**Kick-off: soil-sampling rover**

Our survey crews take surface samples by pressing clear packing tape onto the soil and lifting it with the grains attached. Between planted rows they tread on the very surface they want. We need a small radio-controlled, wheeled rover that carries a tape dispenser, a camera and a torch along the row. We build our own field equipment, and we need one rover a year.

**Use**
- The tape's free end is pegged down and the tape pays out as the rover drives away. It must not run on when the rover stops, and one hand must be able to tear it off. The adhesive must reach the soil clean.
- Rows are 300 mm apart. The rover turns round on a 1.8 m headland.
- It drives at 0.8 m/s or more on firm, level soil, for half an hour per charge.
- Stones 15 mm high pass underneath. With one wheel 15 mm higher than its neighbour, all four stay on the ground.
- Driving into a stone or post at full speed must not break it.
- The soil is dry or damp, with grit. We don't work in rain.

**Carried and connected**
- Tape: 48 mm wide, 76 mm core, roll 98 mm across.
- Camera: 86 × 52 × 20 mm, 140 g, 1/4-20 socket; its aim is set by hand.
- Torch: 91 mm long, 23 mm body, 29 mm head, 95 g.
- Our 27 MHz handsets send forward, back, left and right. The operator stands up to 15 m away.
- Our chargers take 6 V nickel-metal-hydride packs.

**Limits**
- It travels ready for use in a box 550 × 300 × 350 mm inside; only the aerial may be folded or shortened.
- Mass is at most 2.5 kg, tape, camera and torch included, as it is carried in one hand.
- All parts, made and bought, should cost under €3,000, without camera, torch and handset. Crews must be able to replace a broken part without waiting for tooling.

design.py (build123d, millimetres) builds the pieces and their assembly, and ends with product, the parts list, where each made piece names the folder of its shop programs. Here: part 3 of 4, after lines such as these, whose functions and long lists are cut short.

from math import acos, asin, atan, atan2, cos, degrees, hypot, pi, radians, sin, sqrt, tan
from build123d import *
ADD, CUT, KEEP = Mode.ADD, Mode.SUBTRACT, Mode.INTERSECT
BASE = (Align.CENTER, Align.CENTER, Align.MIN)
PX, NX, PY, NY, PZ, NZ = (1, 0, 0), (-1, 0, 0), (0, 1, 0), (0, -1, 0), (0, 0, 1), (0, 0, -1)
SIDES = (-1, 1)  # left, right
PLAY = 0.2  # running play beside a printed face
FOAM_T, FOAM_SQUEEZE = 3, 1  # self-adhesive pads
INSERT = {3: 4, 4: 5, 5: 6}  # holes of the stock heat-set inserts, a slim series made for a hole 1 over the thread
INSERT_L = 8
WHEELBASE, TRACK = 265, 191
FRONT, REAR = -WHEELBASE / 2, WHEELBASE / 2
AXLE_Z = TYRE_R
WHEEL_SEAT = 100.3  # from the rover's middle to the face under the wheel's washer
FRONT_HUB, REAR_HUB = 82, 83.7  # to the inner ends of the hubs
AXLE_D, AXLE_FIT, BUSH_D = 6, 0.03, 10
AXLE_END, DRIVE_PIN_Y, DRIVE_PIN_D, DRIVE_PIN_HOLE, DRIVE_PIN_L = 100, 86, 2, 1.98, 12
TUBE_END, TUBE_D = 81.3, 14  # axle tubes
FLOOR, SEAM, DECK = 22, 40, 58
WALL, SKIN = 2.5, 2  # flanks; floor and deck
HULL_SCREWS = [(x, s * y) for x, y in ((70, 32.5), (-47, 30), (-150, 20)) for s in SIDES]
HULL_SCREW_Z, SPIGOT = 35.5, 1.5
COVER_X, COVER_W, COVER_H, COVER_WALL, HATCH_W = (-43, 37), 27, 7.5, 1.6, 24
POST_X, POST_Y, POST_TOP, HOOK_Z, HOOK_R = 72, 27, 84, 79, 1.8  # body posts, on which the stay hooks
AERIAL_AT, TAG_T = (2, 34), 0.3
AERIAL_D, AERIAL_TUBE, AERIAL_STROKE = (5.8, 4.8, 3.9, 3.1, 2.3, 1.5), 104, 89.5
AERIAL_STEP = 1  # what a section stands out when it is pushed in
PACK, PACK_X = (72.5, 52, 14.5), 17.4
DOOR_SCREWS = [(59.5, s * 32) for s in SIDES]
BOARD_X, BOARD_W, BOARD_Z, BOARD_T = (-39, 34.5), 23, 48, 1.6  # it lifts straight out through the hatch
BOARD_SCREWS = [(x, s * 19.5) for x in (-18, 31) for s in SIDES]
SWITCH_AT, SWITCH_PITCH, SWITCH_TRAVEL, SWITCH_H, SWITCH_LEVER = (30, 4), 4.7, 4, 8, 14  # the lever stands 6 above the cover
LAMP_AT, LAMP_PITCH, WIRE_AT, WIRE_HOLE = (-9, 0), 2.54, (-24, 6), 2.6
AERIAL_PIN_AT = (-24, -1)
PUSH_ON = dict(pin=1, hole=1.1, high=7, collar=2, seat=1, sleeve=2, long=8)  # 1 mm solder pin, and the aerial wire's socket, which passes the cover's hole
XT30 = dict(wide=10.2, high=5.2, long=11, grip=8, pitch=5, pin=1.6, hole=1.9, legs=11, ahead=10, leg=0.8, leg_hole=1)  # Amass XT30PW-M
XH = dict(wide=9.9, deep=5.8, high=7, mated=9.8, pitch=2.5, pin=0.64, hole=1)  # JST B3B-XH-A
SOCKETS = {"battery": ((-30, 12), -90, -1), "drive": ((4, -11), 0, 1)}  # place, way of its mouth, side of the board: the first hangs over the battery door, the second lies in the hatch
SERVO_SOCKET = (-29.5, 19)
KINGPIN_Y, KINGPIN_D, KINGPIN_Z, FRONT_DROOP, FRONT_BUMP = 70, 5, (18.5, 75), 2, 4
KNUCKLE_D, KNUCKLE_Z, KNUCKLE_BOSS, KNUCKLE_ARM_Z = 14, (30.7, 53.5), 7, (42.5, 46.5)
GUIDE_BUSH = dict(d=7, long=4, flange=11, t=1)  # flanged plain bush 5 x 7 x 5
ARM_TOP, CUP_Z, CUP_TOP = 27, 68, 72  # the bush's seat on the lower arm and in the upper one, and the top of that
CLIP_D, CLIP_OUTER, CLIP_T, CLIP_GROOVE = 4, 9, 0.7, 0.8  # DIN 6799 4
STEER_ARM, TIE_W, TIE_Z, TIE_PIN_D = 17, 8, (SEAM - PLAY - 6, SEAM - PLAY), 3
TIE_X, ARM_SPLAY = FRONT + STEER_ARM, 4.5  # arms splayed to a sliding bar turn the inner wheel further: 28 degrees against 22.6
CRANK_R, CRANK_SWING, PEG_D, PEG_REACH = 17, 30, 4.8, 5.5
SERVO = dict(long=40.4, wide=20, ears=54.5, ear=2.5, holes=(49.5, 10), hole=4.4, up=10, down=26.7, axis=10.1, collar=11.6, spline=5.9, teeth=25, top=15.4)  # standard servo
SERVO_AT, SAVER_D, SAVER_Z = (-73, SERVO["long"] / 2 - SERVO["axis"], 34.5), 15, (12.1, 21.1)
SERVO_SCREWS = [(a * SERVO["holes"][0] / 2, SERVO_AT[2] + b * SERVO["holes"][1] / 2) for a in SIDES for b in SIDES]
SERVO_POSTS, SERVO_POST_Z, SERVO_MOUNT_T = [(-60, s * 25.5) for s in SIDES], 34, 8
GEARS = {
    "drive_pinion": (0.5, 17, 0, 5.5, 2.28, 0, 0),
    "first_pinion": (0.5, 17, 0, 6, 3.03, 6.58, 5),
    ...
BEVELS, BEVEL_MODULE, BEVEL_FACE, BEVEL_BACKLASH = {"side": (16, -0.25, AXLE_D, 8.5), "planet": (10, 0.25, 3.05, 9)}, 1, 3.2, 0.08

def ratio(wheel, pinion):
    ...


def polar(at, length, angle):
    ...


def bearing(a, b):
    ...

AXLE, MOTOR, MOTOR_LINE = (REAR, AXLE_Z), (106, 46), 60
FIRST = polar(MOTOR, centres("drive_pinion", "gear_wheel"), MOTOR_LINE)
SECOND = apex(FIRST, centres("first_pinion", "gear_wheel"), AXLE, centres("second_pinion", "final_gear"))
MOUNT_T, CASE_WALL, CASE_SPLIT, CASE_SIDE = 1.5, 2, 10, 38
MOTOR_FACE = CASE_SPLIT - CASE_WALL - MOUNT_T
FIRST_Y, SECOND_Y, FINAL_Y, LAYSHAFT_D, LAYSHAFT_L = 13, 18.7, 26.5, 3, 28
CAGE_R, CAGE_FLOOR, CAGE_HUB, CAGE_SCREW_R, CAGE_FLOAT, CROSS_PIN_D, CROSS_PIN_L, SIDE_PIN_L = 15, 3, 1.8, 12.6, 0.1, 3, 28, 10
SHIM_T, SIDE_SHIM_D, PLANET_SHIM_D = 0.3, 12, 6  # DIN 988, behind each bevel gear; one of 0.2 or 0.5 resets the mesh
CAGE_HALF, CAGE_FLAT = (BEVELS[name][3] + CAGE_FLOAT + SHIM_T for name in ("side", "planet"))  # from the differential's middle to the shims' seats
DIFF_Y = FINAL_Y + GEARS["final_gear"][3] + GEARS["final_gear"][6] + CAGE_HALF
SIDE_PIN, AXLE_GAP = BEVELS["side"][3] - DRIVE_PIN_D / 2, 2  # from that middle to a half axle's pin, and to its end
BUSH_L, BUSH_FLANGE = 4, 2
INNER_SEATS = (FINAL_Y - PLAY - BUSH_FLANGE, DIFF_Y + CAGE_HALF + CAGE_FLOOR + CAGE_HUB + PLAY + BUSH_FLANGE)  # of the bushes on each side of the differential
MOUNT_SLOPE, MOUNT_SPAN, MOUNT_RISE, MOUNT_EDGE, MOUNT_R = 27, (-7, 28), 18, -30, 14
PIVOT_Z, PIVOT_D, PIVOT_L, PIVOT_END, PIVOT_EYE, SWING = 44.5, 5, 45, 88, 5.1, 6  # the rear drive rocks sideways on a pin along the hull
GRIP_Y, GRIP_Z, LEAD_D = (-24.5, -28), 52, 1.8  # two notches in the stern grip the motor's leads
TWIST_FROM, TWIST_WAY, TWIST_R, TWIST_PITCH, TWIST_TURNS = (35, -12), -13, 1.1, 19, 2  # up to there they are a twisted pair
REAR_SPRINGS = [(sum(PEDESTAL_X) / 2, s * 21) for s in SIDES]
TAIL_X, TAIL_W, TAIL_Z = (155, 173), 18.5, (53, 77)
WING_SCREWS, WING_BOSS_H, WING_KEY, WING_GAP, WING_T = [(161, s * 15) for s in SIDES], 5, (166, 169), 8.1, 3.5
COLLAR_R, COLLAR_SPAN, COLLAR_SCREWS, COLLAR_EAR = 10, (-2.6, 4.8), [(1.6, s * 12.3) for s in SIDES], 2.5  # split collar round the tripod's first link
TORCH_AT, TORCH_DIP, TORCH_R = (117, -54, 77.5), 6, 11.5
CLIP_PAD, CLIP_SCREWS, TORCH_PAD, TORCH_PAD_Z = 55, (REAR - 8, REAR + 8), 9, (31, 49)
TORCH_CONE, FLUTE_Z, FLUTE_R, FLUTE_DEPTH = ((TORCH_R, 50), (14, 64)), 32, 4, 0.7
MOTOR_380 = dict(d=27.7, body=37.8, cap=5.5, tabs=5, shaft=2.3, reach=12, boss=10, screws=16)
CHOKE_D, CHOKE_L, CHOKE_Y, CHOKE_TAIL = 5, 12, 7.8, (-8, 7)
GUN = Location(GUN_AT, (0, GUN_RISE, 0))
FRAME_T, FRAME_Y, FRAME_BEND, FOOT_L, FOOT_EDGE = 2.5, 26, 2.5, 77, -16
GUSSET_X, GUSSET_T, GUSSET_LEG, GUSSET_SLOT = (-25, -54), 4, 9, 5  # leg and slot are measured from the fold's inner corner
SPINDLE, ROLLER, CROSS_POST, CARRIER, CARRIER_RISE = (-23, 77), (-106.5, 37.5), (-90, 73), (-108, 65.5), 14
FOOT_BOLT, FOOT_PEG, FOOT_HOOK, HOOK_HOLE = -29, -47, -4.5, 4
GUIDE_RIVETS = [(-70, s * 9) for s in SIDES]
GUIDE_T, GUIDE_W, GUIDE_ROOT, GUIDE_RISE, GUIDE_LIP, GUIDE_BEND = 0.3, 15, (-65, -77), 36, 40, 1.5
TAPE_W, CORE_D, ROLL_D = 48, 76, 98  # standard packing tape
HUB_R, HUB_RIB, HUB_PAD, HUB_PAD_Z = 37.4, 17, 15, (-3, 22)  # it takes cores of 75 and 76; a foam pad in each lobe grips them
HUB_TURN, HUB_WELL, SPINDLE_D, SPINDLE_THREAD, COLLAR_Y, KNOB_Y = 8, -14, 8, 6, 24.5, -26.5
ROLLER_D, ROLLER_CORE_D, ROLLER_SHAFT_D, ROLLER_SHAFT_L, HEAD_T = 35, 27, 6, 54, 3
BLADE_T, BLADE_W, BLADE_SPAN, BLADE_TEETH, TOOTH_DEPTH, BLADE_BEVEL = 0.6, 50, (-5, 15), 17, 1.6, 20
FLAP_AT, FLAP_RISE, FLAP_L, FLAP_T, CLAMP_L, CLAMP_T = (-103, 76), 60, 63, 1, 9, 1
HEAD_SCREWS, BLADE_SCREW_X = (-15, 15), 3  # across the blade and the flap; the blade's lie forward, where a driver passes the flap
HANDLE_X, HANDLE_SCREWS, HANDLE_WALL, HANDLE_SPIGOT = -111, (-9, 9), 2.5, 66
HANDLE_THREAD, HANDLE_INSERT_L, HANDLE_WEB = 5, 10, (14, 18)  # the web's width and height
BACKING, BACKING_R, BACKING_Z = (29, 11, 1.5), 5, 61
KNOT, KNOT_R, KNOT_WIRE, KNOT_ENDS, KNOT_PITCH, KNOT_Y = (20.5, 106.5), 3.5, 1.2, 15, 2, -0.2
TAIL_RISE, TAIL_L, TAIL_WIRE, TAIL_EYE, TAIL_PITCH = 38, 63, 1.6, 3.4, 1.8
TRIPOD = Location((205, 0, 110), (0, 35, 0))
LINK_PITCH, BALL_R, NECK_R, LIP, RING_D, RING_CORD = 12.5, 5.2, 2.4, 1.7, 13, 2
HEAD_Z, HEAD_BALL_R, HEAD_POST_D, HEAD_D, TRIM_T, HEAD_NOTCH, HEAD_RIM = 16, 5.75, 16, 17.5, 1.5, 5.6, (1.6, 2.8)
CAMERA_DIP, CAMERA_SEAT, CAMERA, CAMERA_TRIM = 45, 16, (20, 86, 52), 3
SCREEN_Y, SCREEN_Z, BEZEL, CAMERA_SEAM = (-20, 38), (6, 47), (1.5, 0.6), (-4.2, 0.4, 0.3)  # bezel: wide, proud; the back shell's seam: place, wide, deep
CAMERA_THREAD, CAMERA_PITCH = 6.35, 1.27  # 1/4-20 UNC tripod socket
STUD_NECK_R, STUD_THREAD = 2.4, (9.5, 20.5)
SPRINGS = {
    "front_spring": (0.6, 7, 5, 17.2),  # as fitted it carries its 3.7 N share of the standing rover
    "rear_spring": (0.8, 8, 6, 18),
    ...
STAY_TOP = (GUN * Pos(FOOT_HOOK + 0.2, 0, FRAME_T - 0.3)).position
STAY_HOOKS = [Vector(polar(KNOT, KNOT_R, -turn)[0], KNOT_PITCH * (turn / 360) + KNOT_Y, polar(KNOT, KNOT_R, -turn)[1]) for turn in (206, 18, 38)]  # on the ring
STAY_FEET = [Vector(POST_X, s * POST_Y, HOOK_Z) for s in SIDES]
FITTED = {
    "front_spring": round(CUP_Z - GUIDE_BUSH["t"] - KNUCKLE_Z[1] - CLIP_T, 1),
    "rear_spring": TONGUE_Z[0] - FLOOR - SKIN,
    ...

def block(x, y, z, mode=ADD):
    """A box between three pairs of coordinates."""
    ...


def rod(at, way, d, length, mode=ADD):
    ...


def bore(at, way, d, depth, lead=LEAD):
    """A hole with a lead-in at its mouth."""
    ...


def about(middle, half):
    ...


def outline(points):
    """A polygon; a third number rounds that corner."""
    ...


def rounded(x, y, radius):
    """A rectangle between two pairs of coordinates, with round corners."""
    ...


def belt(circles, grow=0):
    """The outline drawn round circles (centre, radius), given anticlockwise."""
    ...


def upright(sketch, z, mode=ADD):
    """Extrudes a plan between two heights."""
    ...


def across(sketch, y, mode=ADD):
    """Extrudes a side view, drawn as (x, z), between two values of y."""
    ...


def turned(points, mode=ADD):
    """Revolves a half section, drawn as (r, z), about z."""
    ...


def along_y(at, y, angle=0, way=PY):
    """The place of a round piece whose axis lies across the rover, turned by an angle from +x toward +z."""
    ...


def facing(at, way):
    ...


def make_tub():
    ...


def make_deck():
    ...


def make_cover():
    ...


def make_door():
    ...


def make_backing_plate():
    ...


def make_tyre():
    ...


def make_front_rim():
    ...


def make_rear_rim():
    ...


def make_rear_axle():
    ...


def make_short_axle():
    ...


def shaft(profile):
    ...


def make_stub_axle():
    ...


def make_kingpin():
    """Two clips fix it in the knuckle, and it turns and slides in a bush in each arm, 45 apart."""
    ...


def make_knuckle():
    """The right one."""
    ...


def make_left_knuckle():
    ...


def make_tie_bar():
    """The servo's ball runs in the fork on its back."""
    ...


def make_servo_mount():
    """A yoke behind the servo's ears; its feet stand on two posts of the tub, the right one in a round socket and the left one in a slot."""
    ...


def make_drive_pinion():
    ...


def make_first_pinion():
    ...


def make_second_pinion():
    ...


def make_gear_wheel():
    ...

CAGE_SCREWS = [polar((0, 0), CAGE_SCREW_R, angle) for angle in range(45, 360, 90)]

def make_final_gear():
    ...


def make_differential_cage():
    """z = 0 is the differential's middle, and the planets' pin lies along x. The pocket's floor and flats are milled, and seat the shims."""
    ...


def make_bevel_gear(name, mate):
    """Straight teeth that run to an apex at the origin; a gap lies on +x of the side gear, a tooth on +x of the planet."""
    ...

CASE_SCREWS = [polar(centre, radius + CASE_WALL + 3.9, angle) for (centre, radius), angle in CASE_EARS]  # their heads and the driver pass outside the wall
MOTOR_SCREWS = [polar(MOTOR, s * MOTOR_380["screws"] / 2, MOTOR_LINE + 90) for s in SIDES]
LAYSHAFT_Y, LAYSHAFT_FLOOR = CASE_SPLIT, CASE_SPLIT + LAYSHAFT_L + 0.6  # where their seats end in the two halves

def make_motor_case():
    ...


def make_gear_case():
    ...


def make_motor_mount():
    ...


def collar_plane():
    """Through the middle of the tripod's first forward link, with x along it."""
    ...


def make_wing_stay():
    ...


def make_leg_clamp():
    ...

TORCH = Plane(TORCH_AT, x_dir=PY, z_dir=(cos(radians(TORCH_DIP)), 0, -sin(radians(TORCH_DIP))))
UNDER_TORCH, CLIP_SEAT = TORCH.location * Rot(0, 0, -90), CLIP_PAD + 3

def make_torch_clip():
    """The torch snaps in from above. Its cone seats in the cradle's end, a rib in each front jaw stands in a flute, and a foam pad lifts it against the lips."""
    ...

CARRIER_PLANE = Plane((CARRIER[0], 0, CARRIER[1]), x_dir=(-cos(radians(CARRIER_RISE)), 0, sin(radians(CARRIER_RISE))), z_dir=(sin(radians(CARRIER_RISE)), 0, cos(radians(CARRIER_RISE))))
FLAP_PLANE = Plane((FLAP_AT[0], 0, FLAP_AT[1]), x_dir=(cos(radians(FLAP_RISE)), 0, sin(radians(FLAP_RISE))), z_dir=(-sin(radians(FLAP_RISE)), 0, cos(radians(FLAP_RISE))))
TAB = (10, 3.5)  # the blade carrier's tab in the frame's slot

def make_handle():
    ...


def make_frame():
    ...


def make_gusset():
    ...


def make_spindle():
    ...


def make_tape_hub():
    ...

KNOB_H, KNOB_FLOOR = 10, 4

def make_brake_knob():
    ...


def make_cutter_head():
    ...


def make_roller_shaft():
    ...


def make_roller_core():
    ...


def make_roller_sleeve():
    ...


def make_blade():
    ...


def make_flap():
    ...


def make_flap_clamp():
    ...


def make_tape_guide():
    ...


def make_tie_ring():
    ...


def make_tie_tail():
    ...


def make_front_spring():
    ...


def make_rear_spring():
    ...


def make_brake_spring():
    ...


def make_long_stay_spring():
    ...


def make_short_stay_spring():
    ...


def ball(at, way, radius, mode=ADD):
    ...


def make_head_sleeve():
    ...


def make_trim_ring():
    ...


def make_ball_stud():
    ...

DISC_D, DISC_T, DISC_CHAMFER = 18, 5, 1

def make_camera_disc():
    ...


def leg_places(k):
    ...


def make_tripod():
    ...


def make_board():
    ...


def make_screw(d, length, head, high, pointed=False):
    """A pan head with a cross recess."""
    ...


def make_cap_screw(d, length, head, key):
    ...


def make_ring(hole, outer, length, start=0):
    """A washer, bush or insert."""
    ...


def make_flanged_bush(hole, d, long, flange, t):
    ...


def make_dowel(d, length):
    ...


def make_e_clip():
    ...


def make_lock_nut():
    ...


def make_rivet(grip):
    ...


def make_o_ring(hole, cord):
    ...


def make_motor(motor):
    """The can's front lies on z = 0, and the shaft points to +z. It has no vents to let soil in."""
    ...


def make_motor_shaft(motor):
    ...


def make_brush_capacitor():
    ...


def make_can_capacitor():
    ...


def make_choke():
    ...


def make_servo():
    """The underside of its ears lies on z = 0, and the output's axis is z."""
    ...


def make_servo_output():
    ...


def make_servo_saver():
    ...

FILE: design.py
def make_steering_ball():
    with BuildPart() as stud:
        with BuildSketch():
            RegularPolygon(2.5, 6, major_radius=False)
        extrude(amount=2)
        rod((0, 0, -5), PZ, 3, 5 + PEG_REACH)
        ball((0, 0, PEG_REACH), PZ, PEG_D / 2)
    return stud.part


def make_battery():
    with BuildPart() as pack:  # five AA cells side by side in a shrunk sleeve
        for k in range(-2, 3):
            rod((k * (PACK[0] - PACK[2]) / 4, -PACK[1] / 2, PACK[2] / 2), PY, PACK[2], PACK[1])
        block(about(0, (PACK[0] - PACK[2]) / 2), about(0, PACK[1] / 2), (1, PACK[2] - 1))
    return pack.part


def plug_nose(kind, grow=0):
    """The keyed section in a socket's mouth."""
    y, z = kind["wide"] / 2 - 0.8 + grow, (0.7 - grow, kind["high"] - 0.7 + grow)
    return Plane.YZ.offset(kind["long"] + 2) * outline([(-y, z[0]), (y - 1, z[0]), (y, z[0] + 1), (y, z[1] - 1), (y - 1, z[1]), (-y, z[1])])


def make_socket(kind):
    with BuildPart() as body:  # its pins stand at the origin, and its mouth faces +x
        block((2, 2 + kind["long"]), about(0, kind["wide"] / 2), (0, kind["high"]))
        extrude(plug_nose(kind), kind["long"] * 0.7, dir=NX, mode=CUT)
        for y in about(0, kind["pitch"] / 2):
            rod((0, y, -BOARD_T - 1), PZ, kind["pin"], BOARD_T + 1 + kind["high"] / 2)
            block((-kind["pin"] / 2, 2), about(y, kind["pin"] / 2), about(kind["high"] / 2, kind["pin"] / 2))
        for y in about(0, kind["legs"] / 2):  # the mounting legs
            block(about(kind["ahead"], 1), about(y, 1), (0, 3))
            rod((kind["ahead"], y, 0), NZ, kind["leg"], BOARD_T + 1)
    return body.part


def make_plug(kind):
    with BuildPart() as body:
        block((2 + kind["long"], 2 + kind["long"] + kind["grip"]), about(0, kind["wide"] / 2), (0, kind["high"]))
        extrude(plug_nose(kind, 0.02), kind["long"] * 0.7, dir=NX)
    return body.part


def header_nose(grow=0):
    """The keyed section in the upright header's mouth."""
    x, y = XH["wide"] / 2 - 0.8 + grow, XH["deep"] / 2 - 0.8 + grow
    return outline([(-x, -y), (x, -y), (x, y - 1), (x - 1, y), (1 - x, y), (-x, y - 1)])


def make_header():
    with BuildPart() as body:
        block(about(0, XH["wide"] / 2), about(0, XH["deep"] / 2), (0, XH["high"]))
        upright(header_nose(), (2, XH["high"]), CUT)
        for k in (-1, 0, 1):
            rod((k * XH["pitch"], 0, 0), NZ, XH["pin"], BOARD_T + 1)
    return body.part


def make_header_plug():
    with BuildPart() as body:
        upright(header_nose(0.02), (2, XH["mated"]))
        block(about(0, XH["wide"] / 2), about(0, XH["deep"] / 2 - 0.5), (XH["mated"] - 1, XH["mated"]))
    return body.part


def make_switch_body():
    with BuildPart() as body:
        block(about(0, 6.35), about(0, 3.45), (0, SWITCH_H))
        block(about(0, 2.1 + SWITCH_TRAVEL / 2), about(0, 1.6), (SWITCH_H - 1, SWITCH_H), CUT)
        for k in (-1, 0, 1):
            block(about(k * SWITCH_PITCH, 0.6), about(0, 0.2), (-3.2, 0))
    return body.part


def make_switch_lever():
    with BuildPart() as lever:
        block(about(-SWITCH_TRAVEL / 2, 2), about(0, 1.5), (SWITCH_H - 0.95, SWITCH_H + SWITCH_LEVER))
    return lever.part


def make_lamp():
    flange = DECK + COVER_H - BOARD_Z - BOARD_T - 3
    with BuildPart() as lamp:
        turned([(0, flange), (1.9, flange), (1.9, flange + 1), (1.5, flange + 1), (1.5, flange + 5.2, 1.45), (0, flange + 5.2)])
        for x in about(0, LAMP_PITCH / 2):
            block(about(x, 0.25), about(0, 0.25), (-BOARD_T - 1, flange))
    return lamp.part


def make_aerial_pin():
    radius, collar, seat, high = PUSH_ON["pin"] / 2, PUSH_ON["collar"] / 2, PUSH_ON["seat"], PUSH_ON["high"]
    with BuildPart() as pin:
        shaft([(radius, -BOARD_T - 1), (radius, 0), (collar, 0), (collar, seat), (radius, seat), (radius, high - 0.3), (radius - 0.3, high)])
    return pin.part


def make_aerial_plug():
    with BuildPart() as plug:
        rod((0, 0, PUSH_ON["seat"]), PZ, PUSH_ON["sleeve"], PUSH_ON["long"])
        bore((0, 0, PUSH_ON["seat"]), PZ, PUSH_ON["pin"] - 0.02, PUSH_ON["high"] - 0.5, 0.3)
    return plug.part


def make_solder_tag():
    with BuildPart() as tag:
        Cylinder(2.75, TAG_T, align=BASE)
        upright(belt([((0, 0), 1.5), ((10.5, 0), 1.5)]), (0, TAG_T))
        rod((0, 0, 0), PZ, 3.2, TAG_T, CUT)
        rod((10.5, 0, 0), PZ, 1.4, TAG_T, CUT)
    return tag.part


def make_aerial_section(k):
    """Section k stands on z = 0; the lowest has an M3 stud, and the last is a rod with a button."""
    with BuildPart() as section:
        rod((0, 0, 0), PZ, AERIAL_D[k], AERIAL_TUBE)
        if k == 0:
            rod((0, 0, 0), NZ, 3, INSERT_L)
        if k + 1 < len(AERIAL_D):
            rod((0, 0, AERIAL_TUBE - 2.5), PZ, AERIAL_D[k] + 0.4, 2)  # its rolled end
            rod((0, 0, AERIAL_STEP), PZ, AERIAL_D[k + 1], AERIAL_TUBE, CUT)
        else:
            turned([(0, AERIAL_TUBE), (2.5, AERIAL_TUBE), (2.5, AERIAL_TUBE + 2.5, 1.2), (0, AERIAL_TUBE + 2.5)])
    return section.part


def make_torch():
    with BuildPart() as torch:
        turned([(0, 0), (TORCH_R, 0, 1.5), *TORCH_CONE, (14, 66), (13.4, 66), (13.4, 69), (14.5, 69), (14.5, 91, 1), (12.5, 91), (12.5, 88), (0, 88)])
        rod((0, 0, 0), NZ, 11, 1.5)  # push button
        with PolarLocations(TORCH_R + FLUTE_R - FLUTE_DEPTH, 8):
            rod((0, 0, FLUTE_Z), PZ, 2 * FLUTE_R, 22, CUT)
    return torch.part


def make_camera():
    deep, wide, high = CAMERA
    with BuildPart() as camera:  # the lens looks along +x
        with BuildSketch():
            RectangleRounded(deep, wide, 6)
        extrude(amount=high)
        fillet(camera.edges().filter_by(Plane.XY), 2.5)
        at, gap, sunk = CAMERA_SEAM
        seam = rounded(about(0, wide), about(high / 2, high), 0) - rounded(about(0, wide / 2 - sunk), (sunk, high - sunk), 2.5 - sunk)
        extrude(Plane.YZ.offset(at) * seam, gap, dir=PX, mode=CUT)
        block((-deep / 2 - BEZEL[1], 2 - deep / 2), *[(low - BEZEL[0], top + BEZEL[0]) for low, top in (SCREEN_Y, SCREEN_Z)])
        for s in SIDES:
            block(about(1, 1), (s * (wide / 2 - 0.5), s * wide / 2), (CAMERA_TRIM, high - CAMERA_TRIM), CUT)
            for x, z in ((-2.2, 7), (-2.2, high - 7)):  # sunk screw heads
                add(facing((x, s * wide / 2, z), (0, -s, 0)) * make_ring(2, 2.8, 0.5), mode=CUT)
        block((-deep, 1 - deep / 2), SCREEN_Y, SCREEN_Z, CUT)
        for z, d in ((10, 4), (24, 13), (40, 5)):
            rod((-deep / 2, -30, z), NX, d, 1)
        rod((0, -27, high), PZ, 9, 1.8)
        rod((0, -12, high), PZ, 4, 1)
        rod((0, 0, 0), PZ, CAMERA_THREAD, 6, CUT)
    return camera.part


def make_camera_screen():
    with BuildPart() as screen:
        block((-CAMERA[0] / 2, 1 - CAMERA[0] / 2), SCREEN_Y, SCREEN_Z)
    return screen.part


def make_camera_lens():
    with BuildPart() as lens:
        turned([(0, 0), (19, 0), (18, 1.2), (15, 1.2), (15, 0.8), (12, 0.8), (12, 0.4), (0, 0.4)])
    return lens.part


def make_camera_trim():
    middle = CAMERA[2] / 2 - 3
    with BuildPart() as trim:  # a bright strip that swells round the strap's eye
        block(about(0, 1), (-0.5, 0.3), (CAMERA_TRIM, CAMERA[2] - CAMERA_TRIM))
        across(outline([(0, middle - 18), (3, middle, 30), (0, middle + 18), (-3, middle, 30)]), (0, 1.2))
        for z in about(middle, 3):
            block(about(0, 1.2), (0.3, 1.2), about(z, 1.6), CUT)
    return trim.part


def foam_pad(radius, wide, z, grow):
    """A pad on +x, curved about z; radius is that of its inner face."""
    with BuildPart() as pad:
        add(make_ring(2 * radius, 2 * (radius + FOAM_T), z[1] - z[0] + 2 * grow, z[0] - grow))
        block((0, 2 * radius), about(0, wide / 2 + grow), (z[0] - 1, z[1] + 1), KEEP)
    return pad.part


def make_hub_pad(grow=0):
    return foam_pad(CORE_D / 2 + FOAM_SQUEEZE - FOAM_T, HUB_PAD, HUB_PAD_Z, grow)


def make_torch_pad(grow=0):
    return foam_pad(TORCH_R - FOAM_SQUEEZE, TORCH_PAD, TORCH_PAD_Z, grow)


def make_tape_roll():
    return make_ring(CORE_D + 4, ROLL_D, TAPE_W, -TAPE_W / 2)


def make_tape_core():
    return make_ring(CORE_D, CORE_D + 4, TAPE_W, -TAPE_W / 2)


if __name__ == "__main__":
    tyre, front_rim, rear_rim, stub, kingpin = make_tyre(), make_front_rim(), make_rear_rim(), make_stub_axle(), make_kingpin()
    gear_wheel, grip_ring = make_gear_wheel(), make_o_ring(RING_D, RING_CORD)
    front_spring, rear_spring, short_spring, hub_pad = make_front_spring(), make_rear_spring(), make_short_stay_spring(), make_hub_pad()
    long_tapper, short_tapper = make_screw(2.9, 13, 5.5, 2.4, True), make_screw(2.9, 9.5, 5.5, 2.4, True)
    small_tapper, motor_screw, m3_screw = make_screw(2.2, 6.5, 4.2, 1.8, True), make_screw(2.5, 6, 5, 2.1), make_screw(3, 8, 5.6, 2.4)

    handle_screw, head_screw = make_screw(HANDLE_THREAD, 16, 9.5, 3.7), make_screw(4, 10, 8, 3.1)
    handle_insert, gusset = make_ring(HANDLE_THREAD, INSERT[HANDLE_THREAD], HANDLE_INSERT_L, -HANDLE_INSERT_L), make_gusset()
    side_shim, planet_shim = make_ring(AXLE_D, SIDE_SHIM_D, SHIM_T, -SHIM_T), make_ring(CROSS_PIN_D, PLANET_SHIM_D, SHIM_T, -SHIM_T)
    can_capacitor, choke = make_can_capacitor(), make_choke()
    m3_insert, m4_insert = (make_ring(d, INSERT[d], INSERT_L, -INSERT_L) for d in (3, 4))
    wheel_washer, wheel_bush, axle_bush = make_ring(3.2, 9, 0.8), make_ring(AXLE_D, BUSH_D, 16), make_flanged_bush(AXLE_D, BUSH_D, BUSH_L, 14, BUSH_FLANGE)
    side_gear, planet_gear, side_pin = make_bevel_gear("side", "planet"), make_bevel_gear("planet", "side"), make_dowel(DRIVE_PIN_D, SIDE_PIN_L)
    kingpin_bush, servo_screw, cage_screw = make_flanged_bush(KINGPIN_D, **GUIDE_BUSH), make_screw(3.5, 9.5, 6.6, 2.9, True), make_screw(2.2, 13, 4.2, 1.8, True)
    drive_pin, layshaft, tie_pin = make_dowel(DRIVE_PIN_D, DRIVE_PIN_L), make_dowel(LAYSHAFT_D, LAYSHAFT_L), make_dowel(TIE_PIN_D, 18)
    e_clip, rivet, power_socket, power_plug, camera_trim = make_e_clip(), make_rivet(FRAME_T + GUIDE_T), make_socket(XT30), make_plug(XT30), make_camera_trim()

    # Each pinion points a tooth at the gap of its wheel.
    gap_to = lambda a, b, name: bearing(a, b) + 180 / GEARS[name][1]
    axle_turn = gap_to(AXLE, SECOND, "final_gear")
    front_at = lambda s, y, angle=0: along_y((FRONT, AXLE_Z), s * y, angle, (0, s, 0))
    rear_at = lambda s, y: along_y(AXLE, s * y, axle_turn, (0, s, 0))
    wheels_at = lambda y: [at(s, y) for at in (front_at, rear_at) for s in SIDES]
    diff_at = lambda s: along_y(AXLE, DIFF_Y, axle_turn, (0, s, 0))
    crosswise = lambda place, length: place * Rot(0, 90, 0) * Pos(0, 0, -length / 2)
    planet_places = [diff_at(1) * Rot(0, s * 90, 0) for s in SIDES]
    final_place = along_y(AXLE, FINAL_Y + GEARS["final_gear"][3], axle_turn, NY)
    motor_place = along_y(MOTOR, MOTOR_FACE, MOTOR_LINE + 90)
    tab_places = [motor_place * Pos(0, 0, -MOTOR_380["body"]) * Rot(180, 0, angle) for angle in (180, 0)]
    servo_place, crank_place = (Plane(SERVO_AT, x_dir=way, z_dir=NX).location for way in (PY, PZ))
    on_board = {name: Location((*at, BOARD_Z), (0, 0, way)) * (Pos(0, 0, BOARD_T) if side > 0 else Rot(180, 0, 0)) for name, (at, way, side) in SOCKETS.items()}
    collar_place = collar_plane().location
    spring_seats = [Pos(FRONT, s * KINGPIN_Y, KNUCKLE_Z[1] + CLIP_T) for s in SIDES]
    switch_place = Location((*SWITCH_AT, BOARD_Z + BOARD_T), (0, 0, 90))
    in_gun = lambda at, y, angle=0, way=PY: GUN * along_y(at, y, angle, way)
    lobes = [in_gun(SPINDLE, 0, HUB_TURN + 120 * k) for k in range(3)]
    blade_place, flap_place = GUN * CARRIER_PLANE.location * Pos(0, 0, TAB[1] / 2), GUN * FLAP_PLANE.location
    legs = [leg_places(k) for k in range(3)]
    head_at = (TRIPOD * Pos(0, 0, HEAD_Z)).position
    stud_place = Location(head_at, (0, CAMERA_DIP, 0))
    camera_place = stud_place * Pos(0, 0, CAMERA_SEAT)
    aerial_z = [DECK + TAG_T + k * (AERIAL_STROKE + AERIAL_STEP) for k in range(len(AERIAL_D))]
    stay_places = [Plane(end, x_dir=(hook - end).cross(Vector(side)), z_dir=hook - end).location * Pos(0, 0, -past)
                   for end, hook, side, past in zip([STAY_TOP, *STAY_FEET], STAY_HOOKS, ((0, 1, 1), PZ, PZ), (0, HOOK_R, HOOK_R))]
    ring_place = along_y(KNOT, KNOT_Y)
    tail_place = along_y((KNOT[0] + KNOT_R, KNOT[1] + KNOT_R), KNOT_Y + KNOT_PITCH * 3 / 8, TAIL_RISE) * Rot(90, 0, 0) * Rot(0, 0, -90) * Pos(0, 0, -TAIL_PITCH / 2)

    assembly = Compound(children=[
        Pos(0, 0, 0) * make_tub(),  # Tub-1
        Pos(0, 0, 0) * make_deck(),  # Deck-1
        Pos(0, 0, 0) * make_cover(),  # Centre cover-1
        Pos(0, 0, 0) * make_door(),  # Battery door-1
        *[facing((x, y, HULL_SCREW_Z), NZ) * long_tapper for x, y in HULL_SCREWS],  # Hull screw
        *[facing((x, y, FLOOR), NZ) * m3_screw for x, y in DOOR_SCREWS],  # Door screw
        *[facing((x, y, FLOOR + SKIN), NZ) * m3_insert for x, y in DOOR_SCREWS],  # Door insert
        Pos(PACK_X, 0, FLOOR + SKIN) * make_battery(),  # Battery-1
        Pos(0, 0, BOARD_Z) * make_board(),  # Receiver board-1
        *[Pos(x, y, BOARD_Z + BOARD_T) * small_tapper for x, y in BOARD_SCREWS],  # Board screw
        *[on_board[name] * power_socket for name in ("battery", "drive")],  # Power socket
        *[on_board[name] * power_plug for name in ("battery", "drive")],  # Power plug
        Pos(*SERVO_SOCKET, BOARD_Z + BOARD_T) * make_header(),  # Steering socket-1
        Pos(*SERVO_SOCKET, BOARD_Z + BOARD_T) * make_header_plug(),  # Steering plug-1
        switch_place * make_switch_body(),  # Switch-1
        switch_place * make_switch_lever(),  # Switch lever-1
        Pos(*LAMP_AT, BOARD_Z + BOARD_T) * make_lamp(),  # Lamp-1
        Pos(*AERIAL_PIN_AT, BOARD_Z + BOARD_T) * make_aerial_pin(),  # Aerial pin-1
        Pos(*AERIAL_PIN_AT, BOARD_Z + BOARD_T) * make_aerial_plug(),  # Aerial plug-1
        Pos(*AERIAL_AT, DECK) * m3_insert,  # Aerial insert-1
        Location((*AERIAL_AT, DECK), (0, 0, 180)) * make_solder_tag(),  # Solder tag-1
        Pos(*AERIAL_AT, aerial_z[0]) * make_aerial_section(0),  # Aerial base-1
        Pos(*AERIAL_AT, aerial_z[1]) * make_aerial_section(1),  # Aerial second tube-1
        Pos(*AERIAL_AT, aerial_z[2]) * make_aerial_section(2),  # Aerial third tube-1
        Pos(*AERIAL_AT, aerial_z[3]) * make_aerial_section(3),  # Aerial fourth tube-1
        Pos(*AERIAL_AT, aerial_z[4]) * make_aerial_section(4),  # Aerial fifth tube-1
        Pos(*AERIAL_AT, aerial_z[5]) * make_aerial_section(5),  # Aerial rod-1
        Pos(0, 0, 0) * make_servo_mount(),  # Servo mount-1
        *[Pos(x, y, SERVO_POST_Z + 3) * short_tapper for x, y in SERVO_POSTS],  # Mount screw
        servo_place * make_servo(),  # Steering servo-1
        *[facing((SERVO_AT[0] - SERVO["ear"], y, z), NX) * servo_screw for y, z in SERVO_SCREWS],  # Servo screw
        crank_place * make_servo_output(),  # Servo output-1
        crank_place * make_servo_saver(),  # Saver arm-1
        crank_place * Pos(0, 0, SERVO["top"] + 2) * make_screw(3, 6, 5.6, 2.4),  # Saver screw-1
        crank_place * Pos(CRANK_R, 0, SAVER_Z[1]) * make_steering_ball(),  # Steering ball-1
        Pos(TIE_X, 0, 0) * make_tie_bar(),  # Tie bar-1
        *[Pos(TIE_X, s * (KINGPIN_Y + ARM_SPLAY), TIE_Z[0] + 1) * tie_pin for s in SIDES],  # Tie pin
        Pos(FRONT, -KINGPIN_Y, 0) * make_left_knuckle(),  # Left knuckle-1
        Pos(FRONT, KINGPIN_Y, 0) * make_knuckle(),  # Knuckle-1
        *[front_at(s, KINGPIN_Y, 90) * stub for s in SIDES],  # Stub axle
        *[Pos(FRONT, s * KINGPIN_Y, 0) * kingpin for s in SIDES],  # Kingpin
        *[Pos(FRONT, s * KINGPIN_Y, z) * e_clip for z in (KNUCKLE_Z[0] - CLIP_T, KNUCKLE_Z[1]) for s in SIDES],  # Kingpin clip
        *[facing((FRONT, s * KINGPIN_Y, z), way) * kingpin_bush for z, way in ((ARM_TOP, PZ), (CUP_Z, NZ)) for s in SIDES],  # Kingpin bush
        *[place * front_spring for place in spring_seats],  # Front spring
        *[front_at(s, TRACK / 2) * front_rim for s in SIDES],  # Front rim
        *[front_at(s, FRONT_HUB) * wheel_bush for s in SIDES],  # Wheel bush
        *[rear_at(s, TRACK / 2) * rear_rim for s in SIDES],  # Rear rim
        *[place * tyre for place in wheels_at(TRACK / 2)],  # Tyre
        *[place * wheel_washer for place in wheels_at(WHEEL_SEAT + PLAY)[:2] + wheels_at(WHEEL_SEAT)[2:]],  # Wheel washer
        *[place * m3_screw for place in wheels_at(WHEEL_SEAT + PLAY + 0.8)[:2] + wheels_at(WHEEL_SEAT + 0.8)[2:]],  # Wheel screw
        Pos(0, 0, 0) * make_motor_case(),  # Motor case-1
        Pos(0, 0, 0) * make_gear_case(),  # Gear case-1
        *[along_y(at, CASE_SPLIT + 4.5) * long_tapper for at in CASE_SCREWS],  # Case screw
        facing((PIVOT_END, 0, PIVOT_Z), NX) * make_dowel(PIVOT_D, PIVOT_L),  # Pivot pin-1
        *[Pos(x, y, FLOOR + SKIN) * rear_spring for x, y in REAR_SPRINGS],  # Rear spring
        Location((MOTOR[0], 0, MOTOR[1]), (0, -MOUNT_SLOPE, 0)) * make_motor_mount(),  # Motor mount-1
        motor_place * make_motor(MOTOR_380),  # Drive motor-1
        motor_place * make_motor_shaft(MOTOR_380),  # Drive motor shaft-1
        tab_places[0] * make_brush_capacitor(),  # Brush capacitor-1
        *[place * can_capacitor for place in tab_places],  # Can capacitor
        *[place * choke for place in tab_places],  # Choke
        *[along_y(at, CASE_SPLIT) * motor_screw for at in MOTOR_SCREWS],  # Motor screw
        along_y(MOTOR, MOTOR_FACE + MOTOR_380["reach"] - GEARS["drive_pinion"][3], MOTOR_LINE) * make_drive_pinion(),  # Drive pinion-1
        along_y(FIRST, FIRST_Y, gap_to(FIRST, MOTOR, "gear_wheel")) * gear_wheel,  # Gear wheel-1
        along_y(FIRST, FIRST_Y + GEARS["gear_wheel"][3], bearing(FIRST, SECOND)) * make_first_pinion(),  # First pinion-1
        along_y(SECOND, SECOND_Y, gap_to(SECOND, FIRST, "gear_wheel")) * gear_wheel,  # Gear wheel-2
        along_y(SECOND, SECOND_Y + GEARS["gear_wheel"][3], bearing(SECOND, AXLE)) * make_second_pinion(),  # Second pinion-1
        *[along_y(at, LAYSHAFT_Y) * layshaft for at in (FIRST, SECOND)],  # Layshaft
        final_place * make_final_gear(),  # Final gear-1
        diff_at(1) * make_differential_cage(),  # Differential cage-1
        *[final_place * Pos(x, y, GEARS["final_gear"][3]) * cage_screw for x, y in CAGE_SCREWS],  # Cage screw
        crosswise(diff_at(1), CROSS_PIN_L) * make_dowel(CROSS_PIN_D, CROSS_PIN_L),  # Planet pin-1
        *[place * planet_gear for place in planet_places],  # Planet gear
        *[diff_at(s) * side_gear for s in SIDES],  # Side gear
        *[place * Pos(0, 0, CAGE_FLAT) * planet_shim for place in planet_places],  # Planet shim
        *[diff_at(s) * Pos(0, 0, CAGE_HALF) * side_shim for s in SIDES],  # Side shim
        *[crosswise(diff_at(s) * Pos(0, 0, SIDE_PIN), SIDE_PIN_L) * side_pin for s in SIDES],  # Side pin
        diff_at(-1) * make_rear_axle(),  # Rear axle-1
        diff_at(1) * make_short_axle(),  # Short axle-1
        *[crosswise(rear_at(s, DRIVE_PIN_Y), DRIVE_PIN_L) * drive_pin for s in SIDES],  # Drive pin
        *[place * axle_bush for place in [rear_at(s, TUBE_END) for s in SIDES] + [along_y(AXLE, y, way=(0, -s, 0)) for s, y in zip(SIDES, INNER_SEATS)]],  # Axle bush
        Pos(0, 0, 0) * make_wing_stay(),  # Wing stay-1
        *[Pos(x, y, TAIL_Z[1] + WING_BOSS_H) * long_tapper for x, y in WING_SCREWS],  # Wing screw
        collar_place * make_leg_clamp(),  # Leg clamp-1
        *[collar_place * Pos(x, y, COLLAR_EAR) * short_tapper for x, y in COLLAR_SCREWS],  # Clamp screw
        Pos(0, 0, 0) * make_torch_clip(),  # Torch clip-1
        *[Pos(x, TORCH_AT[1], CLIP_SEAT) * short_tapper for x in CLIP_SCREWS],  # Clip screw
        UNDER_TORCH * make_torch_pad(),  # Torch pad-1
        TORCH.location * make_torch(),  # Torch-1
        TORCH.location * make_ring(26.8, 29.2, 3, 66),  # Torch ring-1
        TORCH.location * make_ring(2, 25, 1.5, 88),  # Torch lens-1
        Pos(0, 0, 0) * make_handle(),  # Handle-1
        Pos(HANDLE_X, 0, BACKING_Z - BACKING[2]) * make_backing_plate(),  # Backing plate-1
        *[facing((HANDLE_X + x, 0, BACKING_Z - BACKING[2]), NZ) * handle_screw for x in HANDLE_SCREWS],  # Handle screw
        *[facing((HANDLE_X + x, 0, HANDLE_SPIGOT), NZ) * handle_insert for x in HANDLE_SCREWS],  # Handle insert
        GUN * Pos(FOOT_BOLT, 0, 0) * handle_insert,  # Frame insert-1
        GUN * make_frame(),  # Frame-1
        *[GUN * Plane.YZ.offset(x - GUSSET_T / 2).location * Pos(FRAME_Y, FRAME_T) * gusset for x in GUSSET_X],  # Gusset
        GUN * Pos(FOOT_BOLT, 0, FRAME_T) * make_ring(5.3, 10, 1),  # Frame washer-1
        GUN * Pos(FOOT_BOLT, 0, FRAME_T + 1) * make_cap_screw(5, 12, 8.5, 4),  # Frame screw-1
        GUN * make_tape_guide(),  # Tape guide-1
        *[GUN * Pos(x, y, FRAME_T + GUIDE_T) * rivet for x, y in GUIDE_RIVETS],  # Guide rivet
        in_gun(SPINDLE, 0) * make_spindle(),  # Spindle-1
        in_gun(SPINDLE, 0, HUB_TURN) * make_tape_hub(),  # Tape hub-1
        *[place * hub_pad for place in lobes],  # Hub pad
        in_gun(SPINDLE, 0) * make_tape_roll(),  # Tape roll-1
        in_gun(SPINDLE, 0) * make_tape_core(),  # Tape core-1
        in_gun(SPINDLE, HUB_WELL, way=NY) * make_ring(6.4, 12, 1.6),  # Brake washer-1
        in_gun(SPINDLE, KNOB_Y) * make_brake_spring(),  # Brake spring-1
        in_gun(SPINDLE, KNOB_Y, way=NY) * make_brake_knob(),  # Brake knob-1
        in_gun(SPINDLE, KNOB_Y - KNOB_FLOOR, way=NY) * make_lock_nut(),  # Brake nut-1
        GUN * make_cutter_head(),  # Cutter head-1
        in_gun(CROSS_POST, FRAME_Y) * m4_insert,  # Head insert-1
        *[in_gun(at, FRAME_Y + FRAME_T) * head_screw for at in (CROSS_POST, ROLLER)],  # Head screw
        in_gun(ROLLER, FRAME_Y - ROLLER_SHAFT_L) * make_roller_shaft(),  # Roller shaft-1
        in_gun(ROLLER, 0) * make_roller_core(),  # Roller core-1
        in_gun(ROLLER, 0) * make_roller_sleeve(),  # Roller sleeve-1
        blade_place * make_blade(),  # Blade-1
        *[blade_place * Pos(BLADE_SCREW_X, y, BLADE_T) * small_tapper for y in HEAD_SCREWS],  # Blade screw
        flap_place * make_flap(),  # Flap-1
        flap_place * Pos(0, 0, FLAP_T) * make_flap_clamp(),  # Flap clamp-1
        *[flap_place * Pos(CLAMP_L / 2, y, FLAP_T + CLAMP_T) * small_tapper for y in HEAD_SCREWS],  # Flap screw
        stay_places[0] * make_long_stay_spring(),  # Long stay spring-1
        *[place * short_spring for place in stay_places[1:]],  # Short stay spring
        ring_place * make_tie_ring(),  # Tie ring-1
        tail_place * make_tie_tail(),  # Tie tail-1
        Pos(0, 0, 0) * make_tripod(),  # Tripod body-1
        TRIPOD * make_trim_ring(),  # Trim ring-1
        TRIPOD * make_head_sleeve(),  # Head sleeve-1
        *[place * grip_ring for leg in legs for place in leg],  # Grip ring
        stud_place * make_ball_stud(),  # Ball stud-1
        camera_place * Pos(0, 0, -DISC_T) * make_camera_disc(),  # Camera disc-1
        camera_place * make_camera(),  # Camera-1
        camera_place * make_camera_screen(),  # Camera screen-1
        camera_place * facing((CAMERA[0] / 2, 12, CAMERA[2] / 2), PX) * make_camera_lens(),  # Camera lens-1
        *[camera_place * Location((1, s * CAMERA[1] / 2, 0), (0, 0, 90 - 90 * s)) * camera_trim for s in SIDES],  # Camera trim
    ])

    def copies(name, *numbers):
        return [f"{name}-{n}" for n in numbers]

    def first(*names):
        return [f"{name}-1" for name in names]

    def made(name, material, finish, **more):
        return {name: {"folder": name.lower().replace(" ", "_"), "material": material, "finish": finish, **more}}

    def bought(name, sold_as, material=None, finish=None, grams=None, **more):
        known = {key: value for key, value in (("material", material), ("finish", finish), ("grams", grams)) if value}
        return {name: {"bought": sold_as, **known, **more}}

    def thread(male, d, pitch, start, end):
        return {"male": male, "d": d, "pitch": pitch, "from": list(start), "to": list(end)}

    def put(names, way=None, travel=30, **more):
        return {"put": names, **({"from": list(way), "travel": travel} if way else {}), **more}

    def hinge(name, on, moves, at, axis, **more):
        return {"name": name, "type": "hinge", "on": on, "moves": moves, "at": list(at), "axis": list(axis), **more}

    def lead(d, finish, *through):
        return {"d": d, "finish": finish, "through": [[body, list(at), list(way)] for body, at, way in through]}

    def ends(copy, place, name, start, end):
        return {"copy": copy, "from": [start, list(place.position)], "to": [end, list((place * Pos(0, 0, FITTED[name])).position)]}

    up = lambda place, sign=1: list(Plane(place).z_dir * sign)
    on_y = lambda at, y=0: (at[0], y, at[1])
    in_rover = lambda at: (GUN * Pos(at[0], 0, at[1])).position
    BLACK, CREAM, BLUE = "#1b1b1d plastic", "#dcd8c4 plastic", "#1f3352 plastic"
    BRASS, POM, STAINLESS = "brass C360", "acetal (POM)", "stainless steel 304"
    AERIAL = first("Aerial base", "Aerial second tube", "Aerial third tube", "Aerial fourth tube", "Aerial fifth tube", "Aerial rod")
    AERIAL_SOLD = "screw-in telescopic aerial, 6 sections, 112 to 559 mm, M3 stud"
    DRIVE_SOLD, STEER_SOLD = "small brushed DC motor 380, closed can, 6 V, 8200 rpm, 0.8 ohm", "hobby servo standard 55 g, metal gears, 1 N m"
    TRIPOD_SOLD = "flexible mini tripod with friction ball head, 1/4-20 stud, for cameras to 325 g, joints hold 0.3 N m"
    CAMERA_SOLD, TORCH_SOLD, TAPE_SOLD = "compact digital camera with its own cell, 1/4-20 socket", "LED pocket torch 1 W with its own cells", "clear packing tape 48 mm x 66 m on a 76 mm core"
    SWITCH_SOLD, BRONZE = "slide switch SPDT, 12.7 x 6.9, 4 mm travel, lever 14, 3 A", ("sintered bronze SINT-A50, oil-soaked", "bronze, brass-coloured")
    HANDS = [(1, "left", -1), (2, "right", 1)]
    drive_ratio = ratio("final_gear", "second_pinion") * ratio("gear_wheel", "first_pinion") * ratio("gear_wheel", "drive_pinion")  # 30.2
    bevel_ratio, SERVO_RATED = BEVELS["side"][0] / BEVELS["planet"][0], 0.33
    KNUCKLES, REAR_AXLES = first("Left knuckle", "Knuckle"), first("Rear axle", "Short axle")
    STAND = first("Tripod body", "Trim ring", "Head sleeve") + copies("Grip ring", *range(1, 31))
    plug_end = lambda name, s: (on_board[name] * Pos(2 + XT30["long"] + XT30["grip"], s * XT30["pitch"] / 2, XT30["high"] / 2)).position
    choke_ends = [(place * Pos(CHOKE_TAIL[0], CHOKE_Y, CHOKE_TAIL[1])).position for place in tab_places]

    def twisted(s):
        """One lead of the motor's pair, at each quarter turn along the hull."""
        run = Plane((TWIST_FROM[0], TWIST_FROM[1], GRIP_Z), x_dir=PZ, z_dir=(*polar((0, 0), 1, TWIST_WAY), 0))
        turns = [90 * (k - s) for k in range(4 * TWIST_TURNS + 1)]
        return [("hull", run.from_local_coords((*polar((0, 0), TWIST_R, turn), k * TWIST_PITCH / 4)),
                 run.from_local_coords((*polar((0, 0), 2 * pi * TWIST_R / TWIST_PITCH, turn + 90), 1)) - run.origin) for k, turn in enumerate(turns)]

    product = {
        "name": "Soil-sampling tape rover",
        "yearly": 1,
        "pieces": {
            **{name: entry for piece in ("Tub", "Deck", "Centre cover", "Battery door", "Servo mount", "Tie bar", "Knuckle", "Left knuckle", "Front rim", "Rear rim", "Motor case", "Gear case",
                                         "Wing stay", "Leg clamp", "Torch clip", "Roller core") for name, entry in made(piece, "PA12", BLACK).items()},
            **made("Handle", "PA12", CREAM), **made("Tape hub", "PA12", CREAM), **made("Brake knob", "PA12", BLUE), **made("Cutter head", "PA12", BLUE),
            **made("Roller sleeve", "rubber NR", "black rubber"),
            **{name: entry for piece in ("Drive pinion", "First pinion", "Second pinion") for name, entry in made(piece, BRASS, "brass").items()},
            **{name: entry for piece in ("Gear wheel", "Final gear", "Differential cage") for name, entry in made(piece, POM, "white plastic").items()},
            **{name: entry for piece in ("Rear axle", "Short axle", "Stub axle", "Kingpin", "Roller shaft") for name, entry in made(piece, "stainless steel 303", "stainless steel").items()},
            **made("Spindle", STAINLESS, "stainless steel", set=True),
            **made("Motor mount", "aluminium 5052-H32", "aluminium"),
            **{name: entry for piece in ("Frame", "Gusset") for name, entry in made(piece, "structural steel S355", "#3a5068 paint").items()},
            **made("Backing plate", STAINLESS, "stainless steel"), **made("Flap clamp", STAINLESS, "stainless steel"),
            **made("Blade", "stainless steel 420", "stainless steel"), **made("Flap", "PET", "clear", flexible=True),
            **made("Tape guide", "stainless spring steel 301", "stainless steel", flexible=True),
            **{name: entry for piece in SPRINGS for name, entry in made(piece.replace("_", " ").capitalize(), STAINLESS, "stainless steel").items()},
            **made("Tie ring", STAINLESS, "stainless steel"), **made("Tie tail", "mild steel S235", "#5d7a6c paint"),
            **made("Receiver board", "FR4", "green"),
            **bought("Hull screw", "TAPPING 2.9x13"), **bought("Case screw", "TAPPING 2.9x13"),
            **bought("Door screw", "ISO7045 M3x8"), **bought("Door insert", "INSERT M3x8"), **bought("Wing screw", "TAPPING 2.9x13"), **bought("Clip screw", "TAPPING 2.9x9.5"),
            **bought("Mount screw", "TAPPING 2.9x9.5"), **bought("Clamp screw", "TAPPING 2.9x9.5"), **bought("Servo screw", "TAPPING 3.5x9.5"), **bought("Cage screw", "TAPPING 2.2x13"), **bought("Saver screw", "ISO7045 M3x6"),
            **bought("Board screw", "TAPPING 2.2x6.5"), **bought("Blade screw", "TAPPING 2.2x6.5"), **bought("Flap screw", "TAPPING 2.2x6.5"),
            **bought("Motor screw", "ISO7045 M2.5x6"), **bought("Wheel screw", "ISO7045 M3x8", finish="zinc steel"), **bought("Handle screw", "ISO7045 M5x16"), **bought("Head screw", "ISO7045 M4x10", finish="zinc steel"),
            **bought("Frame screw", "ISO4762 M5x12", finish="zinc steel"), **bought("Frame washer", "ISO7089 M5"), **bought("Brake washer", "ISO7089 M6"), **bought("Brake nut", "ISO7040 M6", finish="zinc steel"),
            **bought("Aerial insert", "INSERT M3x8"), **bought("Handle insert", "INSERT M5x10"), **bought("Head insert", "INSERT M4x8"), **bought("Frame insert", "INSERT M5x10"),
            **bought("Tie pin", "ISO2338 3x18"), **bought("Pivot pin", "ISO2338 5x45"), **bought("Layshaft", "ISO2338 3x28"), **bought("Planet pin", "ISO2338 3x28"),
            **bought("Drive pin", "ISO2338 2x12"), **bought("Side pin", "ISO2338 2x10"), **bought("Kingpin clip", "DIN6799 4"), **bought("Guide rivet", "RIVET 2.5x2.8"),
            **bought("Kingpin bush", "flanged plain bush 5 x 7 x 5, flange 11, plastic", "filled pa6 with solid lubricant", "dark grey plastic", 0.22),
            **bought("Tyre", "hollow block-tread tyre for 1:10 model buggies, 94 x 36, for a 62 bead seat", "rubber NR", "black rubber", 57),
            **bought("Side gear", "model car differential side gear, bevel, module 1, 16 teeth, bore 6 with pin slot", "sintered steel", "steel", 4.2),
            **bought("Planet gear", "model car differential spider gear, bevel, module 1, 10 teeth, bore 3", "sintered steel", "steel", 1.5),
            **bought("Side shim", "shim ring 6 x 12 x 0.3, steel, DIN 988", "steel", "steel", 0.2), **bought("Planet shim", "shim ring 3 x 6 x 0.3, steel, DIN 988", "steel", "steel", 0.05),
            **bought("Wheel washer", "large or penny washer ISO7093 M3, 9 x 0.8, zinc steel", "mild steel", "zinc steel", 0.35),
            **bought("Wheel bush", "sintered bronze bush 6 x 10 x 16", *BRONZE, 5.3), **bought("Axle bush", "flanged sintered bush 6 x 10 x 6, flange 14 x 2", *BRONZE, 3),
            **bought("Drive motor", DRIVE_SOLD, "steel", "zinc steel", 70.2, threads=[thread(False, 2.5, 0.45, (x, 0, 0), (x, 0, -3)) for x in about(0, MOTOR_380["screws"] / 2)]),
            **bought("Drive motor shaft", DRIVE_SOLD, "steel", "steel", 0.5),
            **bought("Brush capacitor", "ceramic disc capacitor 100 nF 50 V", "ceramic", "#c8842e plastic", 0.2), **bought("Can capacitor", "ceramic disc capacitor 10 nF 50 V", "ceramic", "#c8842e plastic", 0.2),
            **bought("Choke", "axial suppression inductor 3.3 uH 4 A, a copper coil on a ferrite rod, sleeved, 5 x 12", "copper on ferrite", "black plastic", 1),
            **bought("Steering servo", STEER_SOLD, "pa6, glass-filled", "black plastic", 53.8),
            **bought("Servo output", STEER_SOLD, "brass", "brass", 1.2, threads=[thread(False, 3, 0.5, (0, 0, SERVO["top"]), (0, 0, SERVO["top"] - 4.8))]),
            **bought("Saver arm", "overload saver arm for a 25-tooth spline, gives way at 0.45 N m", "pom", "black plastic", 3.5, threads=[thread(False, 3, 0.5, (CRANK_R, 0, SAVER_Z[1]), (CRANK_R, 0, SAVER_Z[1] - 5))]),
            **bought("Steering ball", "ball stud 4.8, M3 x 5, hexagon 5", "steel", "steel", 1.1, threads=[thread(True, 3, 0.5, (0, 0, 0), (0, 0, -5))]),
            **bought("Tripod body", TRIPOD_SOLD, "pom", BLACK, 38),
            **bought("Grip ring", TRIPOD_SOLD, "rubber", "black rubber", 0.17), **bought("Trim ring", TRIPOD_SOLD, "pom", "#b02a26 plastic", 0.1), **bought("Head sleeve", TRIPOD_SOLD, STAINLESS, "stainless steel", 4),
            **bought("Ball stud", TRIPOD_SOLD, "aluminium", "black anodised aluminium", 3.3, threads=[thread(True, CAMERA_THREAD, CAMERA_PITCH, (0, 0, STUD_THREAD[1]), (0, 0, STUD_THREAD[0]))]),
            **bought("Camera disc", TRIPOD_SOLD, "pom", BLACK, 1.5, threads=[thread(False, CAMERA_THREAD, CAMERA_PITCH, (0, 0, 0), (0, 0, DISC_T))]),
            **bought("Battery", "NiMH battery pack 5 x AA, 6 V 2000 mAh, with leads", "steel", "#2f7d4a plastic", 145),
            **bought("Power socket", "XT30PW-M right-angle board socket, 15 A", "pa66", "yellow plastic", 1.5), **bought("Power plug", "XT30 plug, 15 A", "pa66", "yellow plastic", 1),
            **bought("Steering socket", "JST XH 3-pin upright header, 3 A", "pa66", "white plastic", 0.3), **bought("Steering plug", "JST XH 3-pin plug, 3 A", "pa66", "white plastic", 0.2),
            **bought("Switch", SWITCH_SOLD, "zinc steel", "zinc steel", 1.5), **bought("Switch lever", SWITCH_SOLD, "pom", "black plastic", 0.3),
            **bought("Lamp", "LED 3 mm red, 2 V 20 mA, long leads", "epoxy", "red plastic", 0.15), **bought("Solder tag", "solder tag M3, straight", "brass, tinned", "tinned", 0.1),
            **bought("Aerial pin", "solder terminal pin 1 mm with collar", "brass, tinned", "tinned", 0.1), **bought("Aerial plug", "push-on crimp socket for a 1 mm pin, 2 x 8", "phosphor bronze, tinned", "tinned", 0.1),
            **bought("Aerial base", AERIAL_SOLD, "brass", "chrome", 5.5, threads=[thread(True, 3, 0.5, (0, 0, 0), (0, 0, -INSERT_L))]),
            **{name: entry for copy, grams in zip(AERIAL[1:], (3.8, 3, 2.4, 1.8, 1.8)) for name, entry in bought(copy[:-2], AERIAL_SOLD, "brass", "chrome", grams).items()},
            **bought("Torch", TORCH_SOLD, "aluminium", "#202022 paint", 92), **bought("Torch ring", TORCH_SOLD, "aluminium", "aluminium", 1), **bought("Torch lens", TORCH_SOLD, "glass", "clear", 2),

            **bought("Camera", CAMERA_SOLD, "aluminium", "#232326 paint", 125, threads=[thread(False, CAMERA_THREAD, CAMERA_PITCH, (0, 0, 0), (0, 0, 6))]),
            **bought("Camera screen", CAMERA_SOLD, "glass", "#c4cad2 plastic", 6), **bought("Camera lens", CAMERA_SOLD, "aluminium", "aluminium", 8), **bought("Camera trim", CAMERA_SOLD, "aluminium", "chrome", 0.5),
            **bought("Hub pad", "self-adhesive EPDM foam tape 15 x 3, 25 long", "foam", "black rubber", 0.15), **bought("Torch pad", "self-adhesive EPDM foam tape 9 x 3, 18 long", "foam", "black rubber", 0.07),
            **bought("Tape roll", TAPE_SOLD, "PP", "#d9d3a4 plastic", 115), **bought("Tape core", TAPE_SOLD, "card", "#cdbfa0 card", 17),
        },
        "bodies": {
            "hull": first("Tub"),
            "rear drive": first("Motor case", "Gear case", "Motor mount", "Drive motor", "Brush capacitor", "Wing stay", "Leg clamp", "Torch clip", "Torch pad", "Torch", "Torch ring", "Torch lens") + STAND
            + [copy for name in ("Motor screw", "Can capacitor", "Choke", "Layshaft", "Wing screw", "Clamp screw", "Clip screw") for copy in copies(name, 1, 2)] + copies("Case screw", 1, 2, 3) + copies("Axle bush", 1, 2, 3, 4),
            "differential": first("Final gear", "Differential cage", "Planet pin") + copies("Cage screw", 1, 2, 3, 4) + copies("Side shim", 1, 2) + copies("Planet shim", 1, 2),
            **{f"planet {n}": [f"Planet gear-{n}"] for n in (1, 2)},
            **{f"{hand} rear wheel": [REAR_AXLES[n - 1]] + [f"{name}-{n}" for name in ("Side gear", "Side pin", "Drive pin", "Rear rim")] + [f"{name}-{n + 2}" for name in ("Tyre", "Wheel washer", "Wheel screw")]
               for n, hand, s in HANDS},
            "second gear": ["Gear wheel-2", "Second pinion-1"],
            "first gear": first("Gear wheel", "First pinion"),
            "drive rotor": first("Drive motor shaft", "Drive pinion"),
            "crank": first("Servo output", "Saver arm", "Saver screw", "Steering ball"),
            "tie bar": first("Tie bar") + copies("Tie pin", 1, 2),
            **{f"{hand} knuckle": [KNUCKLES[n - 1]] + [f"{name}-{n}" for name in ("Kingpin", "Stub axle", "Wheel washer", "Wheel screw")] + copies("Kingpin clip", n, n + 2) for n, hand, s in HANDS},
            **{f"{hand} wheel": [f"{name}-{n}" for name in ("Front rim", "Wheel bush", "Tyre")] for n, hand, s in HANDS},
            "tape": first("Tape hub", "Tape roll", "Tape core") + copies("Hub pad", 1, 2, 3),
            "knob": first("Brake knob", "Brake nut"),
            "roller": first("Roller core", "Roller sleeve"),
            "camera": first("Ball stud", "Camera disc", "Camera", "Camera screen", "Camera lens") + copies("Camera trim", 1, 2),
            "switch lever": first("Switch lever"),
            **{f"aerial section {k + 1}": [AERIAL[k]] for k in range(1, len(AERIAL))},
        },
        "joins": [
            *[[copy, "Receiver board-1", "solder"] for copy in first("Switch", "Lamp", "Steering socket", "Aerial pin") + copies("Power socket", 1, 2)],
            *[[copy, "Drive motor-1", "solder"] for copy in first("Brush capacitor") + copies("Can capacitor", 1, 2) + copies("Choke", 1, 2)],
            *[[copy, "Drive motor-1", "glue"] for copy in copies("Choke", 1, 2)],  # bedded on the end cap, so that the leads don't work their legs
            # The plugs are held by their contacts, and the knurled inserts are melted in
            [*first("Steering plug", "Steering socket"), "press"], [*first("Aerial plug", "Aerial pin"), "press"], *[[f"Power plug-{n}", f"Power socket-{n}", "press"] for n in (1, 2)],
            *[[*first(a, b), "press"] for a, b in (("Aerial insert", "Deck"), ("Frame insert", "Handle"), ("Head insert", "Cutter head"))],
            *[[f"{a}-{n}", f"{b}-1", "press"] for n in (1, 2) for a, b in (("Handle insert", "Handle"), ("Door insert", "Tub"))],
            # The drive pinion is pressed on until it is flush with the shaft's end.
            *[[*first(a, b), "press"] for a, b in (("Drive pinion", "Drive motor shaft"), ("First pinion", "Gear wheel"), ("Planet pin", "Differential cage"), ("Pivot pin", "Tub"))],
            ["Second pinion-1", "Gear wheel-2", "press"], *[[bush, case, "press"] for n, case in enumerate(first("Motor case", "Gear case"), 1) for bush in copies("Axle bush", n, n + 2)],
            *[[f"{pin}-{n}", REAR_AXLES[n - 1], "press"] for n in (1, 2) for pin in ("Drive pin", "Side pin")],
            *[[a, b, "press"] for n in (1, 2) for a, b in ((f"Layshaft-{n}", "Motor case-1"), (f"Kingpin bush-{n}", "Tub-1"), (f"Kingpin bush-{n + 2}", "Deck-1"))],
            *[[copy, "Frame-1", "weld"] for copy in copies("Gusset", 1, 2)],  # TIG, before the coat
            # The wheels' bushes are degreased outside before they are glued.
            *[[f"{a}-{n}", f"Front rim-{n}", "glue"] for n in (1, 2) for a in ("Wheel bush", "Tyre")],
            *[[a, b, "glue"] for n in (1, 2) for a, b in ((f"Stub axle-{n}", KNUCKLES[n - 1]), (f"Tie pin-{n}", "Tie bar-1"))],
            *[[f"Tyre-{n + 2}", f"Rear rim-{n}", "glue"] for n in (1, 2)],
            *[[*first(a, b), "glue"] for a, b in (("Roller sleeve", "Roller core"), ("Roller shaft", "Cutter head"), ("Brake nut", "Brake knob"))],
            # Thread locker
            *[[f"Wheel screw-{n}", axle, "glue"] for n, axle in enumerate(copies("Stub axle", 1, 2) + REAR_AXLES, 1)],
            *[[screw, "Drive motor-1", "glue"] for screw in copies("Motor screw", 1, 2)],
            # Camera and torch come whole, however their makers fix these parts
            *[[part, "Camera-1", "glue"] for part in first("Camera lens", "Camera screen") + copies("Camera trim", 1, 2)], ["Torch lens-1", "Torch-1", "glue"],
            *[[pad, "Tape hub-1", "glue"] for pad in copies("Hub pad", 1, 2, 3)],
            ["Tape core-1", "Tape hub-1", "press"],  # it is pushed on by hand: the ribs centre it and the three pads grip it
            *[[f"Kingpin clip-{n + k}", f"Kingpin-{n}", "snap"] for n in (1, 2) for k in (0, 2)],
            ["Centre cover-1", "Deck-1", "snap"], ["Torch-1", "Torch clip-1", "snap"], ["Torch pad-1", "Torch clip-1", "glue"], ["Spindle-1", "Frame-1", "stake"], ["Tie tail-1", "Tie ring-1", "linked"],
            # The collar is screwed shut on the forward leg's first link.
            ["Grip ring-1", "Wing stay-1", "clamp"], ["Grip ring-1", "Leg clamp-1", "clamp"],
        ],
